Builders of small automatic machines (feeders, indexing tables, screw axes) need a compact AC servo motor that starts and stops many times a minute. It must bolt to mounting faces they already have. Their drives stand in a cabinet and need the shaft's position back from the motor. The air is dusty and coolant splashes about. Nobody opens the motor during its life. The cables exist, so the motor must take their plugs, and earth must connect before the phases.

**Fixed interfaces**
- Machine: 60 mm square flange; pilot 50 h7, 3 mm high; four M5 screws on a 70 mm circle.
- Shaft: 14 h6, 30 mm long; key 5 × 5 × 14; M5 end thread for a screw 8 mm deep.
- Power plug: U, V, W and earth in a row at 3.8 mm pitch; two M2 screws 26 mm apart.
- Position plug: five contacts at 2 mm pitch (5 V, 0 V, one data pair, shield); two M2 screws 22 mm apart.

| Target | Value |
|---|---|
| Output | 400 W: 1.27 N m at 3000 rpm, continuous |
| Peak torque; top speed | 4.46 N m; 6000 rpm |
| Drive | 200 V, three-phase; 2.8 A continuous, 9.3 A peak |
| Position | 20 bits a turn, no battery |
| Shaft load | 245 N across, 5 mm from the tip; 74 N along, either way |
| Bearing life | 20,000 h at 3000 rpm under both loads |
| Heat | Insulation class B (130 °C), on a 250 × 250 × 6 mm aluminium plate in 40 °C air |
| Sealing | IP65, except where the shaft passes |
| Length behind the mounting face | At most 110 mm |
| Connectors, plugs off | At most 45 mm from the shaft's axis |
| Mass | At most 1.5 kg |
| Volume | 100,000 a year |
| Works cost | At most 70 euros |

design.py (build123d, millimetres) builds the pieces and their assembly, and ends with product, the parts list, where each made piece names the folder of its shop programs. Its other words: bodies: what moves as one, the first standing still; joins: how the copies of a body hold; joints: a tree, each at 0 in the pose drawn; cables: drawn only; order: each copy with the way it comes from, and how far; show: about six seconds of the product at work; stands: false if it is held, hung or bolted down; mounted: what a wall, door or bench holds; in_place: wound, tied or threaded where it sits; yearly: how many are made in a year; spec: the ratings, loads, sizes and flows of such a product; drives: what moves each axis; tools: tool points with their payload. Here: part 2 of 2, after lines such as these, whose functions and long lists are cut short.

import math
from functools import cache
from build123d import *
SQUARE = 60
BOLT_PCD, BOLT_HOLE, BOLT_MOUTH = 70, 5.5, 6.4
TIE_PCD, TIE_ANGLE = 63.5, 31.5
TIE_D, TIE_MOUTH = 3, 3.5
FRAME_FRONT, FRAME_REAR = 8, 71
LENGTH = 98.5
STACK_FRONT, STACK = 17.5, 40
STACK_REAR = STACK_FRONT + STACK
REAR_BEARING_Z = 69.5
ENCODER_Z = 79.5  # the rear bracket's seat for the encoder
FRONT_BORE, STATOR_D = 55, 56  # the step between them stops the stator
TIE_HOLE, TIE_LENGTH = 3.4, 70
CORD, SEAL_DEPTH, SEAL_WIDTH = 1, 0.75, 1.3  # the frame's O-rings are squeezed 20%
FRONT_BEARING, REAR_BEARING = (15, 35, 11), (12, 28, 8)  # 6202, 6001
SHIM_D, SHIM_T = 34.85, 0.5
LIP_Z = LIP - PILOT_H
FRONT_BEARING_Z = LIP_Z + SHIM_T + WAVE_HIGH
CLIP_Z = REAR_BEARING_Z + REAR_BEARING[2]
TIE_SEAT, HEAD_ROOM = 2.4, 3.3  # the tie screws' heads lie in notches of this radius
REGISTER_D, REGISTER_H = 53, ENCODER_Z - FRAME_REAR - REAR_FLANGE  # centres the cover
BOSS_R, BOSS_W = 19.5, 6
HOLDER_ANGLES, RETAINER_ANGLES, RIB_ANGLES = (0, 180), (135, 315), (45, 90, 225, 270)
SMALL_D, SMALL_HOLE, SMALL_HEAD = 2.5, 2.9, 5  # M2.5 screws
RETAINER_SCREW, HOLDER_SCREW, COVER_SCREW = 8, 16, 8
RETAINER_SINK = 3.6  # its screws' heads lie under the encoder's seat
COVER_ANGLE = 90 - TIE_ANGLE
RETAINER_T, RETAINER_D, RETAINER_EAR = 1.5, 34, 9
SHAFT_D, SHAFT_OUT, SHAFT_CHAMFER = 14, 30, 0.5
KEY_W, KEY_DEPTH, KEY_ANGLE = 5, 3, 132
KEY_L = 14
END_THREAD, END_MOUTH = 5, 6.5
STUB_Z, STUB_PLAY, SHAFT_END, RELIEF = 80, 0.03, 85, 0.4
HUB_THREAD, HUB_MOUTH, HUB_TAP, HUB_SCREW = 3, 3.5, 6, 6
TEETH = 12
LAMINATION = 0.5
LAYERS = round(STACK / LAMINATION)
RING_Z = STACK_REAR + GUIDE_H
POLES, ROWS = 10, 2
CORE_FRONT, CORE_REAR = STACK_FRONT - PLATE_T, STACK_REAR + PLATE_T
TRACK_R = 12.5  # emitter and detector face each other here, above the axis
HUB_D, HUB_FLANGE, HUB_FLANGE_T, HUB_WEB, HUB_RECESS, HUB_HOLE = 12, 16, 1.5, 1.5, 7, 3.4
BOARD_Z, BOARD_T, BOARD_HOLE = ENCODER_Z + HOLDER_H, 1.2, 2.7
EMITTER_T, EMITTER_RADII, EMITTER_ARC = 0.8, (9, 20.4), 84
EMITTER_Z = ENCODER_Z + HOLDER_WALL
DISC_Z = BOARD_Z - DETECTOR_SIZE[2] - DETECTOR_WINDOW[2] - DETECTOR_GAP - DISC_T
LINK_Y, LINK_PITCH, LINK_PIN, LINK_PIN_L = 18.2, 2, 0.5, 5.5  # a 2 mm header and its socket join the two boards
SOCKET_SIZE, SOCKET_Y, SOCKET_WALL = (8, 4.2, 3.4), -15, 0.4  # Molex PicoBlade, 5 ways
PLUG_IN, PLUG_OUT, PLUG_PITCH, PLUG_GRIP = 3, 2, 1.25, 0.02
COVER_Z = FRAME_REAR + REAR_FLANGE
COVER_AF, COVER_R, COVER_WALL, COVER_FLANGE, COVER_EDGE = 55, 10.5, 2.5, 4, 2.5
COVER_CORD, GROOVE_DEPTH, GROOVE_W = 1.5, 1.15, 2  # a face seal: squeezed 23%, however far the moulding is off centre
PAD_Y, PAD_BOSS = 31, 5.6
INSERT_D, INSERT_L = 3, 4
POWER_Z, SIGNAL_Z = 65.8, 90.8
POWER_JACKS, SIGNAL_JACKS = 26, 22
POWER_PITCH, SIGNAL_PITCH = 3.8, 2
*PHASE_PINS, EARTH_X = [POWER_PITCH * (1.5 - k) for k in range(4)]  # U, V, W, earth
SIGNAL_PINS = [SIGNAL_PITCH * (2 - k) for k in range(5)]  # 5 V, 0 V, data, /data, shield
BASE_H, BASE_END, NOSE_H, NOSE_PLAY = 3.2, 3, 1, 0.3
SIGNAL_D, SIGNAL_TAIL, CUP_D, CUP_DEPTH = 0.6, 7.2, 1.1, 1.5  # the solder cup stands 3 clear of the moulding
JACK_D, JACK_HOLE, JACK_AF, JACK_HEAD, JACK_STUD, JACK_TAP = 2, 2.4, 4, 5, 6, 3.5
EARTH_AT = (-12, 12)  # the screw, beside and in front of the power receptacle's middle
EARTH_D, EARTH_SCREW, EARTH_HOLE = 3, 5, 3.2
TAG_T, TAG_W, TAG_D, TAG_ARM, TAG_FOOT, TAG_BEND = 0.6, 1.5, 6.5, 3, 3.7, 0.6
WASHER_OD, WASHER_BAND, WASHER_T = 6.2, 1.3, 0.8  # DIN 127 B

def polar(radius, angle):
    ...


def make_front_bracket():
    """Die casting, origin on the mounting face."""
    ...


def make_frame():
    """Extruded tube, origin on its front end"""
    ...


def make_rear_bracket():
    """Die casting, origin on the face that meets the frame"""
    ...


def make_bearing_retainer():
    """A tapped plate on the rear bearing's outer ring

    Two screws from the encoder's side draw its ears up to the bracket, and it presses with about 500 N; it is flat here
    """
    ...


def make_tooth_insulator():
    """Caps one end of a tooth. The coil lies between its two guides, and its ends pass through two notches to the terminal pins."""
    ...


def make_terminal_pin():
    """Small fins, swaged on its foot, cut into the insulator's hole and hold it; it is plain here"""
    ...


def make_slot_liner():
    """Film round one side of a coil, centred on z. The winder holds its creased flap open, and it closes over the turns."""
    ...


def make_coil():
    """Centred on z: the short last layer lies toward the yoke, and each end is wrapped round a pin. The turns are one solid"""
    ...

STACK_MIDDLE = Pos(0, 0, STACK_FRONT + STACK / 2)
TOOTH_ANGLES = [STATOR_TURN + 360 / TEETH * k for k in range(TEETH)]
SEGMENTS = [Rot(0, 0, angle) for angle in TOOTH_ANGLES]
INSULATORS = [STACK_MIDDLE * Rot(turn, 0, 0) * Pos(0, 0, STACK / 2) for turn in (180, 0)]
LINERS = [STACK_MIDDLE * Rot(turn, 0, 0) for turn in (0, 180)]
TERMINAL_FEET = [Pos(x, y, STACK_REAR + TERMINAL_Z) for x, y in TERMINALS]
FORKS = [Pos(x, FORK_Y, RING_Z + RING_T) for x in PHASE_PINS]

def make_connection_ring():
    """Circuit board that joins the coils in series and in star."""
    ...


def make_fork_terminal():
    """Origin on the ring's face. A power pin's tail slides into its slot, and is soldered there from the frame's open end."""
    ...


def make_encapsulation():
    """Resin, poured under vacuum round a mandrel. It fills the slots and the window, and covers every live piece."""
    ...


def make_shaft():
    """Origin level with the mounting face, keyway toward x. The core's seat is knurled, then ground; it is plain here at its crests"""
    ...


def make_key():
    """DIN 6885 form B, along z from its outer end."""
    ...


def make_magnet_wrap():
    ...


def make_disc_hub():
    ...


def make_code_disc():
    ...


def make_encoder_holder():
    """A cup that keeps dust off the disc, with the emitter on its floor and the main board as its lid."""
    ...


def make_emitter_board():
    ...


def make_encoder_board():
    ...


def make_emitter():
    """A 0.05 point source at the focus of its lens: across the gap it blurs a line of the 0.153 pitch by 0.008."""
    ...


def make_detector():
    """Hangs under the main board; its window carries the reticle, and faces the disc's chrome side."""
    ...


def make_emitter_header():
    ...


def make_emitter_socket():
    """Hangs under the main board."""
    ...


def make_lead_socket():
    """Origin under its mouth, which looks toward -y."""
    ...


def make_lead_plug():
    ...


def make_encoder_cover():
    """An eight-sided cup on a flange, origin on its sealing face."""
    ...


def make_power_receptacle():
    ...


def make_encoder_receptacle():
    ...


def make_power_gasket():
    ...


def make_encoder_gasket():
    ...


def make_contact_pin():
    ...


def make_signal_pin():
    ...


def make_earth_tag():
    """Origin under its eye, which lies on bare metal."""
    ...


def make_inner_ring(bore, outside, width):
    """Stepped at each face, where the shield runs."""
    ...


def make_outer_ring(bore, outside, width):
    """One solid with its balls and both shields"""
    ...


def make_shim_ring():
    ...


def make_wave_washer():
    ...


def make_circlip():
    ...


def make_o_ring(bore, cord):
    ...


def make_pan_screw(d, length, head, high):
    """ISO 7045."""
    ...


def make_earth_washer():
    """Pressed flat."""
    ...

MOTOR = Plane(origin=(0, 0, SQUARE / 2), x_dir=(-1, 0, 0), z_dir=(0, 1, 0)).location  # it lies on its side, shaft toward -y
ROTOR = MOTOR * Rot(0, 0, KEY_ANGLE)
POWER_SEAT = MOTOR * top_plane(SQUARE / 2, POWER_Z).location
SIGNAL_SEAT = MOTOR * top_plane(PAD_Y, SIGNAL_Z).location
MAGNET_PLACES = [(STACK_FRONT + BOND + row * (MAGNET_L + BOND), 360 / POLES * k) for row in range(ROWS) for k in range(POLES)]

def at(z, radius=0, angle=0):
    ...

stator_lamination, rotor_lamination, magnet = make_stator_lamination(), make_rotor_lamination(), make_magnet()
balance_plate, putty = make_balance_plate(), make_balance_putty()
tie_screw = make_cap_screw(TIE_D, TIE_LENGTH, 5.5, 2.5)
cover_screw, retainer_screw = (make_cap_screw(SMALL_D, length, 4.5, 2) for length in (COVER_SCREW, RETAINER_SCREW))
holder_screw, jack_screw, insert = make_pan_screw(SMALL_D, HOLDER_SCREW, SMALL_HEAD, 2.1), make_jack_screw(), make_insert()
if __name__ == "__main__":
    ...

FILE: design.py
    beads = (at(CORE_FRONT) * Rot(0, 0, 3.5 * 360 / POLES) * Rot(180, 0, 0), at(CORE_REAR) * Rot(0, 0, -1.5 * 360 / POLES))
    jacks = [seat * Pos(side * span / 2, 0) for seat, span in ((POWER_SEAT, POWER_JACKS), (SIGNAL_SEAT, SIGNAL_JACKS)) for side in (1, -1)]
    earth, socket = POWER_SEAT * Pos(*EARTH_AT), at(BOARD_Z + BOARD_T) * Pos(0, SOCKET_Y)
    assembly = Compound(children=[
        MOTOR * make_front_bracket(),  # Front bracket-1
        at(FRAME_FRONT) * make_frame(),  # Frame-1
        at(FRAME_REAR) * make_rear_bracket(),  # Rear bracket-1
        at(COVER_Z) * make_encoder_cover(),  # Encoder cover-1
        at(FRAME_FRONT + SEAL_WIDTH / 2) * make_o_ring(FRONT_BORE, CORD),  # Front O-ring-1
        at(FRAME_REAR - SEAL_WIDTH / 2) * make_o_ring(STATOR_D, CORD),  # Rear O-ring-1
        at(COVER_Z + GROOVE_DEPTH / 2) * make_o_ring(REGISTER_D, COVER_CORD),  # Cover O-ring-1
        *[at(FRAME_REAR + TIE_SEAT, TIE_PCD / 2, TIE_ANGLE + 90 * k) * tie_screw for k in range(4)],  # Tie screw
        *[at(COVER_Z + COVER_FLANGE, TIE_PCD / 2, COVER_ANGLE + 90 * k) * cover_screw for k in range(4)],  # Cover screw
        *[at(STACK_FRONT + i * LAMINATION) * segment * stator_lamination for segment in SEGMENTS for i in range(LAYERS)],  # Stator lamination
        *[MOTOR * segment * end * make_tooth_insulator() for segment in SEGMENTS for end in INSULATORS],  # Tooth insulator
        *[MOTOR * segment * foot * make_terminal_pin() for segment in SEGMENTS for foot in TERMINAL_FEET],  # Terminal pin
        *[MOTOR * segment * side * make_slot_liner() for segment in SEGMENTS for side in LINERS],  # Slot liner
        *[MOTOR * segment * STACK_MIDDLE * make_coil() for segment in SEGMENTS],  # Coil
        at(RING_Z) * make_connection_ring(),  # Connection ring-1
        *[MOTOR * place * make_fork_terminal() for place in FORKS],  # Fork terminal
        MOTOR * make_encapsulation(),  # Encapsulation-1
        ROTOR * make_shaft(),  # Shaft-1
        ROTOR * Pos(SHAFT_D / 2 - KEY_DEPTH, 0, -SHAFT_OUT) * make_key(),  # Key-1
        *[at(STACK_FRONT + i * LAMINATION) * rotor_lamination for i in range(LAYERS)],  # Rotor lamination
        *[at(z) * Rot(0, 0, angle) * magnet for z, angle in MAGNET_PLACES],  # Magnet
        at(STACK_FRONT) * make_magnet_wrap(),  # Magnet wrap-1
        *[at(z) * balance_plate for z in (CORE_FRONT, STACK_REAR)],  # Balance plate
        *[place * putty for place in beads],  # Balance putty
        at(LIP_Z) * make_shim_ring(),  # Shim ring-1
        at(LIP_Z + SHIM_T) * make_wave_washer(),  # Wave washer-1
        at(FRONT_BEARING_Z) * make_inner_ring(*FRONT_BEARING),  # Front bearing inner ring-1
        at(FRONT_BEARING_Z) * make_outer_ring(*FRONT_BEARING),  # Front bearing outer ring-1
        at(REAR_BEARING_Z) * make_inner_ring(*REAR_BEARING),  # Rear bearing inner ring-1
        at(REAR_BEARING_Z) * make_outer_ring(*REAR_BEARING),  # Rear bearing outer ring-1
        at(CLIP_Z) * make_circlip(),  # Circlip-1
        at(REAR_BEARING_Z - RETAINER_T) * Rot(0, 0, RETAINER_ANGLES[0]) * make_bearing_retainer(),  # Bearing retainer-1
        *[at(ENCODER_Z - RETAINER_SINK, BOSS_R, angle) * retainer_screw for angle in RETAINER_ANGLES],  # Retainer screw
        at(ENCODER_Z) * make_encoder_holder(),  # Encoder holder-1
        at(EMITTER_Z) * make_emitter_board(),  # Emitter board-1
        at(EMITTER_Z + EMITTER_T, TRACK_R, 90) * make_emitter(),  # Emitter-1
        at(EMITTER_Z + EMITTER_T, LINK_Y, 90) * make_emitter_header(),  # Emitter header-1
        at(SHAFT_END) * make_disc_hub(),  # Disc hub-1
        at(DISC_Z) * make_code_disc(),  # Code disc-1
        at(SHAFT_END + HUB_WEB) * make_pan_screw(HUB_THREAD, HUB_SCREW, 5.6, 2.4),  # Hub screw-1
        at(BOARD_Z) * make_encoder_board(),  # Encoder board-1
        at(BOARD_Z, TRACK_R, 90) * make_detector(),  # Detector-1
        at(BOARD_Z, LINK_Y, 90) * make_emitter_socket(),  # Emitter socket-1
        *[at(BOARD_Z + BOARD_T, BOSS_R, angle) * holder_screw for angle in HOLDER_ANGLES],  # Holder screw
        socket * make_lead_socket(),  # Lead socket-1
        socket * make_lead_plug(),  # Lead plug-1
        POWER_SEAT * make_power_gasket(),  # Power gasket-1
        POWER_SEAT * make_power_receptacle(),  # Power receptacle-1
        *[POWER_SEAT * Pos(x, 0, BASE_H) * make_contact_pin() for x in PHASE_PINS],  # Contact pin
        earth * make_earth_tag(),  # Earth tag-1
        earth * Pos(0, 0, TAG_T) * make_earth_washer(),  # Earth washer-1
        earth * Pos(0, 0, TAG_T + WASHER_T) * make_pan_screw(EARTH_D, EARTH_SCREW, 5.6, 2.4),  # Earth screw-1
        SIGNAL_SEAT * make_encoder_gasket(),  # Encoder gasket-1
        SIGNAL_SEAT * make_encoder_receptacle(),  # Encoder receptacle-1
        *[SIGNAL_SEAT * Pos(x, 0, BASE_H) * make_signal_pin() for x in SIGNAL_PINS],  # Signal pin
        *[place * insert for place in jacks[2:]],  # Insert
        *[place * Pos(0, 0, BASE_H) * jack_screw for place in jacks],  # Jack screw
    ])


# ================================================================ Product

FROM_FRONT, FROM_REAR, FROM_ABOVE = [0, -1, 0], [0, 1, 0], [0, 0, 1]


def world(x, y, z):
    """A point of the motor's frame, in the product's."""
    return [-x, z, y + SQUARE / 2]


def heading(angle):
    """A direction across the shaft, in the product's frame."""
    x, y = polar(1, angle)
    return [-x, 0, y]


def copies(piece, count, first=0):
    return [f"{piece}-{first + k + 1}" for k in range(count)]


def put(names, way=None, travel=20):
    step = {"put": [names] if isinstance(names, str) else names}
    return {**step, "from": way, "travel": travel} if way else step


def made(folder, material, finish, **more):
    return {"folder": folder, "material": material, "finish": finish, **more}


def bought(name, material, finish, grams, **more):
    return {"bought": name, "material": material, "finish": finish, "grams": grams, **more}


def encoder_lead(colour, beside):
    """One of five that run side by side; beside counts from the middle one."""
    through = []
    for x, y, z, angle, pitch in LEAD_WAY:
        dx, dy = polar(beside * pitch, angle - 90)
        through.append(["housing", world(x + dx, y + dy, z), heading(angle)])
    return {"d": LEAD_D, "finish": f"{colour} plastic", "through": through}


def pack(name, sheets):
    """The die stacks and interlocks these sheets, and they leave the press as one pack."""
    return {"group": name, "steps": [put(sheets[0]), *(put(sheet, FROM_REAR, 3) for sheet in sheets[1:])]}


def interlocks(sheets):
    return [[a, b, "press"] for a, b in zip(sheets, sheets[1:])]


def segment_steps(k):
    (front, rear), liners = copies("Tooth insulator", 2, 2 * k), copies("Slot liner", 2, 2 * k)
    return {"group": f"segment {k + 1}", "steps": [
        put(f"@pack {k + 1}"), put(front, FROM_FRONT, 5), put(rear, FROM_REAR, 5), put(copies("Terminal pin", 2, 2 * k), FROM_REAR, 8),
        *(put(liner, heading(TOOTH_ANGLES[k] + side), 8) for liner, side in zip(liners, (90, -90))),
        {"put": [COILS[k]], "in_place": "wound"}]}


def segment_joins(k):
    """Insulators and liners are held by the coil that is wound over them."""
    insulators, liners, pins = (copies(piece, 2, 2 * k) for piece in ("Tooth insulator", "Slot liner", "Terminal pin"))
    return [*interlocks(STACKS[k]), *([COILS[k], piece, "tie"] for piece in insulators + liners),
            *([pin, insulators[1], "press"] for pin in pins),
            *([pin, other, "solder"] for pin in pins for other in (COILS[k], "Connection ring-1")),
            *([piece, "Encapsulation-1", "glue"] for piece in (STACKS[k][0], COILS[k]))]


STACKS = [copies("Stator lamination", LAYERS, LAYERS * k) for k in range(TEETH)]
COILS, CORE, MAGNETS = copies("Coil", TEETH), copies("Rotor lamination", LAYERS), copies("Magnet", ROWS * POLES)
PHASE_CONTACTS, PHASE_FORKS = copies("Contact pin", len(PHASE_PINS)), copies("Fork terminal", len(PHASE_PINS))
POWER_CONTACTS, SIGNAL_CONTACTS = [*PHASE_CONTACTS, "Earth tag-1"], copies("Signal pin", len(SIGNAL_PINS))
LOCKED = {  # screws that are set with removable thread locker, by the piece that they enter
    "Shaft-1": ["Hub screw-1"], "Front bracket-1": copies("Tie screw", 4), "Frame-1": [*copies("Jack screw", 2), "Earth screw-1"],
    "Rear bracket-1": [*copies("Holder screw", 2), *copies("Cover screw", 4)], "Bearing retainer-1": copies("Retainer screw", 2),
    "Insert-1": ["Jack screw-3"], "Insert-2": ["Jack screw-4"]}
DOWN = heading(270)
LEAD_D, LEAD_PITCH = 0.6, 0.8  # 0.08 mm2, in PTFE
CUP_Y, PLUG_Y = PAD_Y + BASE_H - SIGNAL_TAIL, SOCKET_Y - PLUG_OUT
PLUG_Z, LOOP_Z = BOARD_Z + BOARD_T + SOCKET_SIZE[2] / 2, LENGTH - COVER_WALL - 1.5
# x, y, z, heading, pitch. The leads lie in an S over the board, 95 long, so that the cover lies beside the motor while they are plugged in.
LEAD_WAY = [(0, CUP_Y, SIGNAL_Z, 270, SIGNAL_PITCH), (0, 21, PLUG_Z, 270, PLUG_PITCH), (6, 15, LOOP_Z, 0, LEAD_PITCH),
            (14, 9, LOOP_Z, 270, LEAD_PITCH), (8, 3, LOOP_Z, 180, LEAD_PITCH), (-9, 3, LOOP_Z, 180, LEAD_PITCH),
            (-17, -6, LOOP_Z, 270, LEAD_PITCH), (-12, -17, LOOP_Z, 315, LEAD_PITCH), (-4.5, PLUG_Y - 4.5, PLUG_Z, 0, LEAD_PITCH),
            (0, PLUG_Y, PLUG_Z, 90, PLUG_PITCH)]

product = {
    "name": "AC servo motor, 400 W, 60 mm flange",
    "yearly": 100000,
    "pieces": {
        "Front bracket": made("front_bracket", "aluminium A380", "aluminium"),
        "Frame": made("frame", "aluminium 6063-T6", "black paint"),
        "Rear bracket": made("rear_bracket", "aluminium A380", "black paint"),
        "Encoder cover": made("encoder_cover", "PBT-GF30 V0", "black plastic"),
        "Stator lamination": made("stator_lamination", "electrical steel M400-50A", "steel"),
        "Tooth insulator": made("tooth_insulator", "PBT-GF30 V0", "white plastic"),
        "Slot liner": made("slot_liner", "PET", "white plastic"),
        "Connection ring": made("connection_ring", "FR4", "green plastic"),
        "Shaft": made("shaft", "steel C45", "bright steel"),
        "Rotor lamination": made("rotor_lamination", "electrical steel M400-50A", "steel"),
        "Balance plate": made("balance_plate", "brass C260", "brass"),
        "Bearing retainer": made("bearing_retainer", "structural steel S355", "zinc steel"),
        "Disc hub": made("disc_hub", "aluminium 6061-T6", "aluminium"),
        "Encoder holder": made("encoder_holder", "PPS-GF40", "black plastic"),
        "Emitter board": made("emitter_board", "FR4", "green plastic"),
        "Encoder board": made("encoder_board", "FR4", "green plastic"),
        "Power receptacle": made("power_receptacle", "PBT-GF30 V0", "black plastic"),
        "Encoder receptacle": made("encoder_receptacle", "PBT-GF30 V0", "black plastic"),
        "Power gasket": made("power_gasket", "rubber NBR", "black rubber"),
        "Encoder gasket": made("encoder_gasket", "rubber NBR", "black rubber"),
        "Contact pin": made("contact_pin", "brass C260", "gold"),
        "Signal pin": made("signal_pin", "brass C260", "gold"),
        "Earth tag": made("earth_tag", "brass C260", "tinned"),
        "Coil": bought("enamelled copper wire 0.53 mm, grade 2, 155 C, 5.4 m, wound as a stator coil of 50 turns", "copper", "copper", 10.8),
        "Terminal pin": bought("pointed terminal pin 0.6 x 6 with a star-swaged foot, tinned bronze", "phosphor bronze", "tinned", 0.015),
        "Fork terminal": bought("slotted solder terminal 2.3 x 2.2, slot 1.1, for a 1.4 hole, 10 A", "brass, tinned", "tinned", 0.06),
        "Encapsulation": bought("heat-conducting epoxy potting resin, 155 C", "epoxy resin", "clear", 27),
        "Magnet": bought("NdFeB arc magnet N42SH, 9 x 19.7 x 3, nickel plated", "neodymium magnet", "nickel", 3.45),
        "Magnet wrap": bought("glass banding tape with epoxy, 0.15 thick", "glass fibre", "clear", 1.2),
        "Balance putty": bought("epoxy balancing putty", "epoxy resin", "blue plastic", 0.22),
        "Key": bought("square-ended parallel key DIN6885 B 5 x 5 x 14, steel C45", "steel C45", "steel", 2.7),
        "Front bearing inner ring": {"bought": "BEARING 6202", "finish": "bright steel", "grams": 13},
        "Front bearing outer ring": {"bought": "BEARING 6202", "finish": "nickel", "grams": 32},
        "Rear bearing inner ring": {"bought": "BEARING 6001", "finish": "bright steel", "grams": 6},
        "Rear bearing outer ring": {"bought": "BEARING 6001", "finish": "nickel", "grams": 16},
        "Shim ring": bought("shim ring 25 x 35 x 0.5, steel, DIN 988", "steel", "bright steel", 1.8),
        "Wave washer": bought("wave spring washer for bearing 6202, 34.6 x 29 x 0.4, 60 N", "spring steel", "bright steel", 0.9, flexible=True),
        "Circlip": bought("shaft circlip DIN 471 12 x 1, groove 11.5 x 1.1", "spring steel", "blackened steel", 0.5, flexible=True),
        "Front O-ring": {"bought": f"ORING {FRONT_BORE}x{CORD}", "material": "rubber NBR"},
        "Rear O-ring": {"bought": f"ORING {STATOR_D}x{CORD}", "material": "rubber NBR"},
        "Cover O-ring": {"bought": f"ORING {REGISTER_D}x{COVER_CORD}", "material": "rubber NBR"},
        "Tie screw": {"bought": f"ISO4762 M{TIE_D}x{TIE_LENGTH}", "finish": "blackened steel"},
        "Cover screw": {"bought": f"ISO4762 M{SMALL_D}x{COVER_SCREW}", "finish": "zinc steel"},
        "Retainer screw": {"bought": f"ISO4762 M{SMALL_D}x{RETAINER_SCREW}", "finish": "zinc steel"},
        "Earth screw": {"bought": f"ISO7045 M{EARTH_D}x{EARTH_SCREW}", "finish": "zinc steel"},
        "Earth washer": bought("spring lock washer M3, DIN 127 B, 3.1 x 6.2 x 0.8", "spring steel", "zinc steel", 0.11),
        "Holder screw": {"bought": f"ISO7045 M{SMALL_D}x{HOLDER_SCREW}"},
        "Hub screw": {"bought": f"ISO7045 M{HUB_THREAD}x{HUB_SCREW}"},
        "Insert": {"bought": f"INSERT M{JACK_D}x{INSERT_L}"},
        "Jack screw": bought("male-female hexagon standoff M2 x 5 + 6, 4 across flats, brass", "brass", "nickel", 0.65, threads=[
            {"male": True, "d": JACK_D, "pitch": 0.4, "from": [0, 0, 0], "to": [0, 0, -JACK_STUD]},
            {"male": False, "d": JACK_D, "pitch": 0.4, "from": [0, 0, JACK_HEAD], "to": [0, 0, JACK_HEAD - JACK_TAP]}]),
        "Code disc": bought("encoder code disc 30 x 12 x 1, chrome on glass, 512 lines, index and three commutation tracks for 10 poles",
                            "glass", "clear", 1.5),
        "Emitter": bought("collimated point-source infrared LED for encoders, 850 nm, 5.5 mm lens, 20 mA, 125 C", "epoxy resin", "clear", 0.15),
        "Detector": bought("encoder photodiode array with reticle and amplifiers, sine, cosine, index and U, V, W, DFN-8, 3.3 V, 125 C",
                           "epoxy resin", "black plastic", 0.1),
        "Emitter header": bought("surface-mount pin header 1x2, 2 mm pitch, 125 C", "PA6-GF30", "black plastic", 0.05),
        "Emitter socket": bought("surface-mount pin socket 1x2, 2 mm pitch, 4.3 high, 125 C", "PA6-GF30", "black plastic", 0.08),
        "Lead socket": bought("Molex PicoBlade board socket 53261-0571, 5 ways, 1 A, 105 C", "PA6", "white plastic", 0.2),
        "Lead plug": bought("Molex PicoBlade keyed plug 51021-0500 with crimp contacts, 1 A, 105 C", "PA6", "white plastic", 0.1),
    },
    "bodies": {
        "housing": ["Front bracket-1"],
        "rotor": ["Shaft-1", "Key-1", *CORE, *MAGNETS, "Magnet wrap-1", *copies("Balance plate", 2), *copies("Balance putty", 2),
                  "Front bearing inner ring-1", "Rear bearing inner ring-1", "Circlip-1", "Disc hub-1", "Code disc-1", "Hub screw-1"],
    },
    "joins": [
        *(join for k in range(TEETH) for join in segment_joins(k)),
        ["Encapsulation-1", "Frame-1", "glue"], ["Encapsulation-1", "Connection ring-1", "glue"],
        *([fork, other, "solder"] for fork, pin in zip(PHASE_FORKS, PHASE_CONTACTS) for other in (pin, "Connection ring-1")),
        *interlocks(CORE),
        *([piece, "Shaft-1", "press"] for piece in [*CORE, *copies("Balance plate", 2), "Key-1", "Front bearing inner ring-1", "Rear bearing inner ring-1"]),
        *([name, in_front, "glue"] for name, in_front in zip(MAGNETS, ["Balance plate-1"] * POLES + MAGNETS)),
        *(["Magnet wrap-1", name, "glue"] for name in MAGNETS),
        *([f"Balance putty-{k}", f"Balance plate-{k}", "glue"] for k in (1, 2)),
        ["Circlip-1", "Shaft-1", "snap"],
        *([screw, nut, "glue"] for nut, screws in LOCKED.items() for screw in screws),
        ["Disc hub-1", "Shaft-1", "glue"],  # retaining compound fills its play
        ["Code disc-1", "Disc hub-1", "glue"],
        ["Emitter board-1", "Encoder holder-1", "glue"],
        *([name, "Emitter board-1", "solder"] for name in ("Emitter-1", "Emitter header-1")),
        *([name, "Encoder board-1", "solder"] for name in ("Detector-1", "Emitter socket-1", "Lead socket-1")),
        ["Lead plug-1", "Lead socket-1", "press"],  # its contacts and friction lock hold it, and a hand pulls it
        *(["Power receptacle-1", name, "overmould"] for name in POWER_CONTACTS),
        *(["Encoder receptacle-1", name, "overmould"] for name in SIGNAL_CONTACTS),
        *([name, "Encoder cover-1", "press"] for name in copies("Insert", 2)),  # knurled, and set hot in a smaller hole
    ],
    "joints": [{"name": "shaft", "type": "hinge", "on": "housing", "moves": "rotor", "at": world(0, 0, 0), "axis": FROM_FRONT}],
    "drives": [{"joint": "shaft", "by": ["Coil-1", "Magnet-1"], "rated": 1.27, "peak": 4.46, "speed": 36000, "brake": False}],
    "tools": [{"on": "Shaft-1", "at": world(0, 0, KEY_L / 2 - SHAFT_OUT), "payload_kg": 25}],
    # Supply rails, both from the servo drive in its own cabinet:
    #   200 V three-phase, 2.5 A rated and 9.3 A peak: power pins U, V, W, their forks, connection ring, terminal pins, coils, star point.
    #   5 V, 0.15 A: signal pins 5 V and 0 V, two leads, plug, main board; its 3.3 V regulator feeds detector and controller.
    # The emitter is fed from the main board through its header. Position goes back on the RS-485 pair; the shield ends under one of the board's screws.
    # Protective earth has no lead: the plug's contact and the tag under the frame's earth screw are one strip.
    # There is no brake. Fuses, current limit, overload trip and the stop circuit, which blocks the power stage, are in the drive.
    "cables": [encoder_lead(colour, k - 2) for k, colour in enumerate(("red", "black", "blue", "white", "grey"))],
    "order": [
        *(pack(f"pack {k + 1}", sheets) for k, sheets in enumerate(STACKS)), *(segment_steps(k) for k in range(TEETH)),
        {"group": "ring", "steps": [put("Connection ring-1"), put(PHASE_FORKS, FROM_REAR, 5)]},
        # The segments are slid together on a mandrel. Its ribs lie in the slots' mouths, and clock the stator to the window as the hot frame goes on.
        {"group": "stator", "steps": [
            put("@segment 1"), *(put(f"@segment {k + 1}", FROM_REAR, 55) for k in range(1, TEETH)), put("@ring", FROM_REAR)]},
        # Each receptacle is moulded round its contacts, which stand in the mould
        {"group": "power outlet", "steps": [put(POWER_CONTACTS), put("Power receptacle-1", FROM_ABOVE), put("Power gasket-1", DOWN)]},
        {"group": "wound frame", "steps": [
            put("Frame-1"), put("@stator", FROM_REAR, 65), put("@power outlet", FROM_ABOVE), put(copies("Jack screw", 2), FROM_ABOVE),
            put("Earth washer-1", FROM_ABOVE), put("Earth screw-1", FROM_ABOVE), {"put": ["Encapsulation-1"], "in_place": "poured"}]},
        pack("core", CORE),
        # Each bearing is pressed on by its inner ring; the rear one shuts the retainer in behind the core.
        {"group": "rear bearing", "steps": [put(["Rear bearing inner ring-1", "Rear bearing outer ring-1"]), put("Bearing retainer-1", FROM_FRONT)]},
        {"group": "rotor", "steps": [
            put("Shaft-1"), put("Balance plate-1", FROM_REAR, 75), put("@core", FROM_REAR, 70),
            *(put(name, heading(angle), 10) for name, (_, angle) in zip(MAGNETS, MAGNET_PLACES)), put("Balance plate-2", FROM_REAR, 30),
            {"put": ["Magnet wrap-1"], "in_place": "wound"}, put("Balance putty-1", FROM_FRONT, 10), put("Balance putty-2", FROM_REAR, 10),
            put(["Front bearing inner ring-1", "Front bearing outer ring-1"], FROM_FRONT, 50), put("@rear bearing", FROM_REAR), put("Circlip-1", FROM_REAR)]},
        {"group": "rear end", "steps": [put("Rear bracket-1"), put("Rear O-ring-1", FROM_FRONT)]},
        {"group": "rotor with bracket", "steps": [put("@rotor"), put("@rear end", FROM_REAR, 30), put(copies("Retainer screw", 2), FROM_REAR)]},
        {"group": "emitter", "steps": [put("Emitter board-1"), put(["Emitter-1", "Emitter header-1"], FROM_REAR)]},
        {"group": "main board", "steps": [
            put("Encoder board-1"), put(["Detector-1", "Emitter socket-1"], FROM_FRONT), put("Lead socket-1", FROM_REAR)]},
        {"group": "encoder outlet", "steps": [put(SIGNAL_CONTACTS), put("Encoder receptacle-1", FROM_ABOVE), put("Encoder gasket-1", DOWN)]},
        {"group": "cover", "steps": [
            put("Encoder cover-1"), put(copies("Insert", 2), FROM_ABOVE), put("@encoder outlet", FROM_ABOVE), put(copies("Jack screw", 2, 2), FROM_ABOVE)]},
        put("Front bracket-1"), put("Shim ring-1", FROM_REAR), put("Wave washer-1", FROM_REAR), put("Front O-ring-1", FROM_REAR),
        put("@wound frame", FROM_REAR),
        put("@rotor with bracket", FROM_REAR, 105),  # between centres, so that the magnets can't strike the bore
        put(copies("Tie screw", 4), FROM_REAR, 75),
        put("Encoder holder-1", FROM_REAR), put("@emitter", FROM_REAR), put("Disc hub-1", FROM_REAR), put("Hub screw-1", FROM_REAR),
        # The shaft turns in its own bearings under a camera, the disc is nudged until its track runs true within 0.003 (50 arc seconds),
        # and light cures its glue. The closed encoder is run against a master, and stores what error is left.
        put("Code disc-1", FROM_REAR),
        put("@main board", FROM_REAR), put(copies("Holder screw", 2), FROM_REAR), put("Cover O-ring-1", FROM_REAR, 25),
        put("Lead plug-1", DOWN, 10), put("@cover", FROM_REAR, 30), put(copies("Cover screw", 4), FROM_REAR, 35),
        put("Key-1", heading(KEY_ANGLE), 10),
    ],
    "show": [
        {"move": {"shaft": 90}, "seconds": 0.7}, {"move": {"shaft": 270}, "seconds": 0.8},
        {"move": {"shaft": 1350}, "seconds": 2.5, "steady": True}, {"move": {"shaft": 0}, "seconds": 2},
    ],
    "stands": False,
    "mounted": ["Front bracket-1"],
    "spec": {
        "size": [SQUARE, SHAFT_OUT + LENGTH, None], "grams": 1300, "volts": 200, "watts": 400, "ip": 65,  # IP65 but for the shaft's passage
        "mates": [["Front bracket-1", f"PCD {BOLT_PCD}"], ["Shaft-1", f"M{END_THREAD}"]],
        "loads": [{"on": "Shaft-1", "newtons": 245, "way": DOWN, "at": world(0, 0, 5 - SHAFT_OUT)},
                  {"on": "Shaft-1", "newtons": 74, "way": FROM_REAR, "at": world(0, 0, -SHAFT_OUT)},
                  {"joint": "shaft", "newton_metres": 4.46}],
    },
}
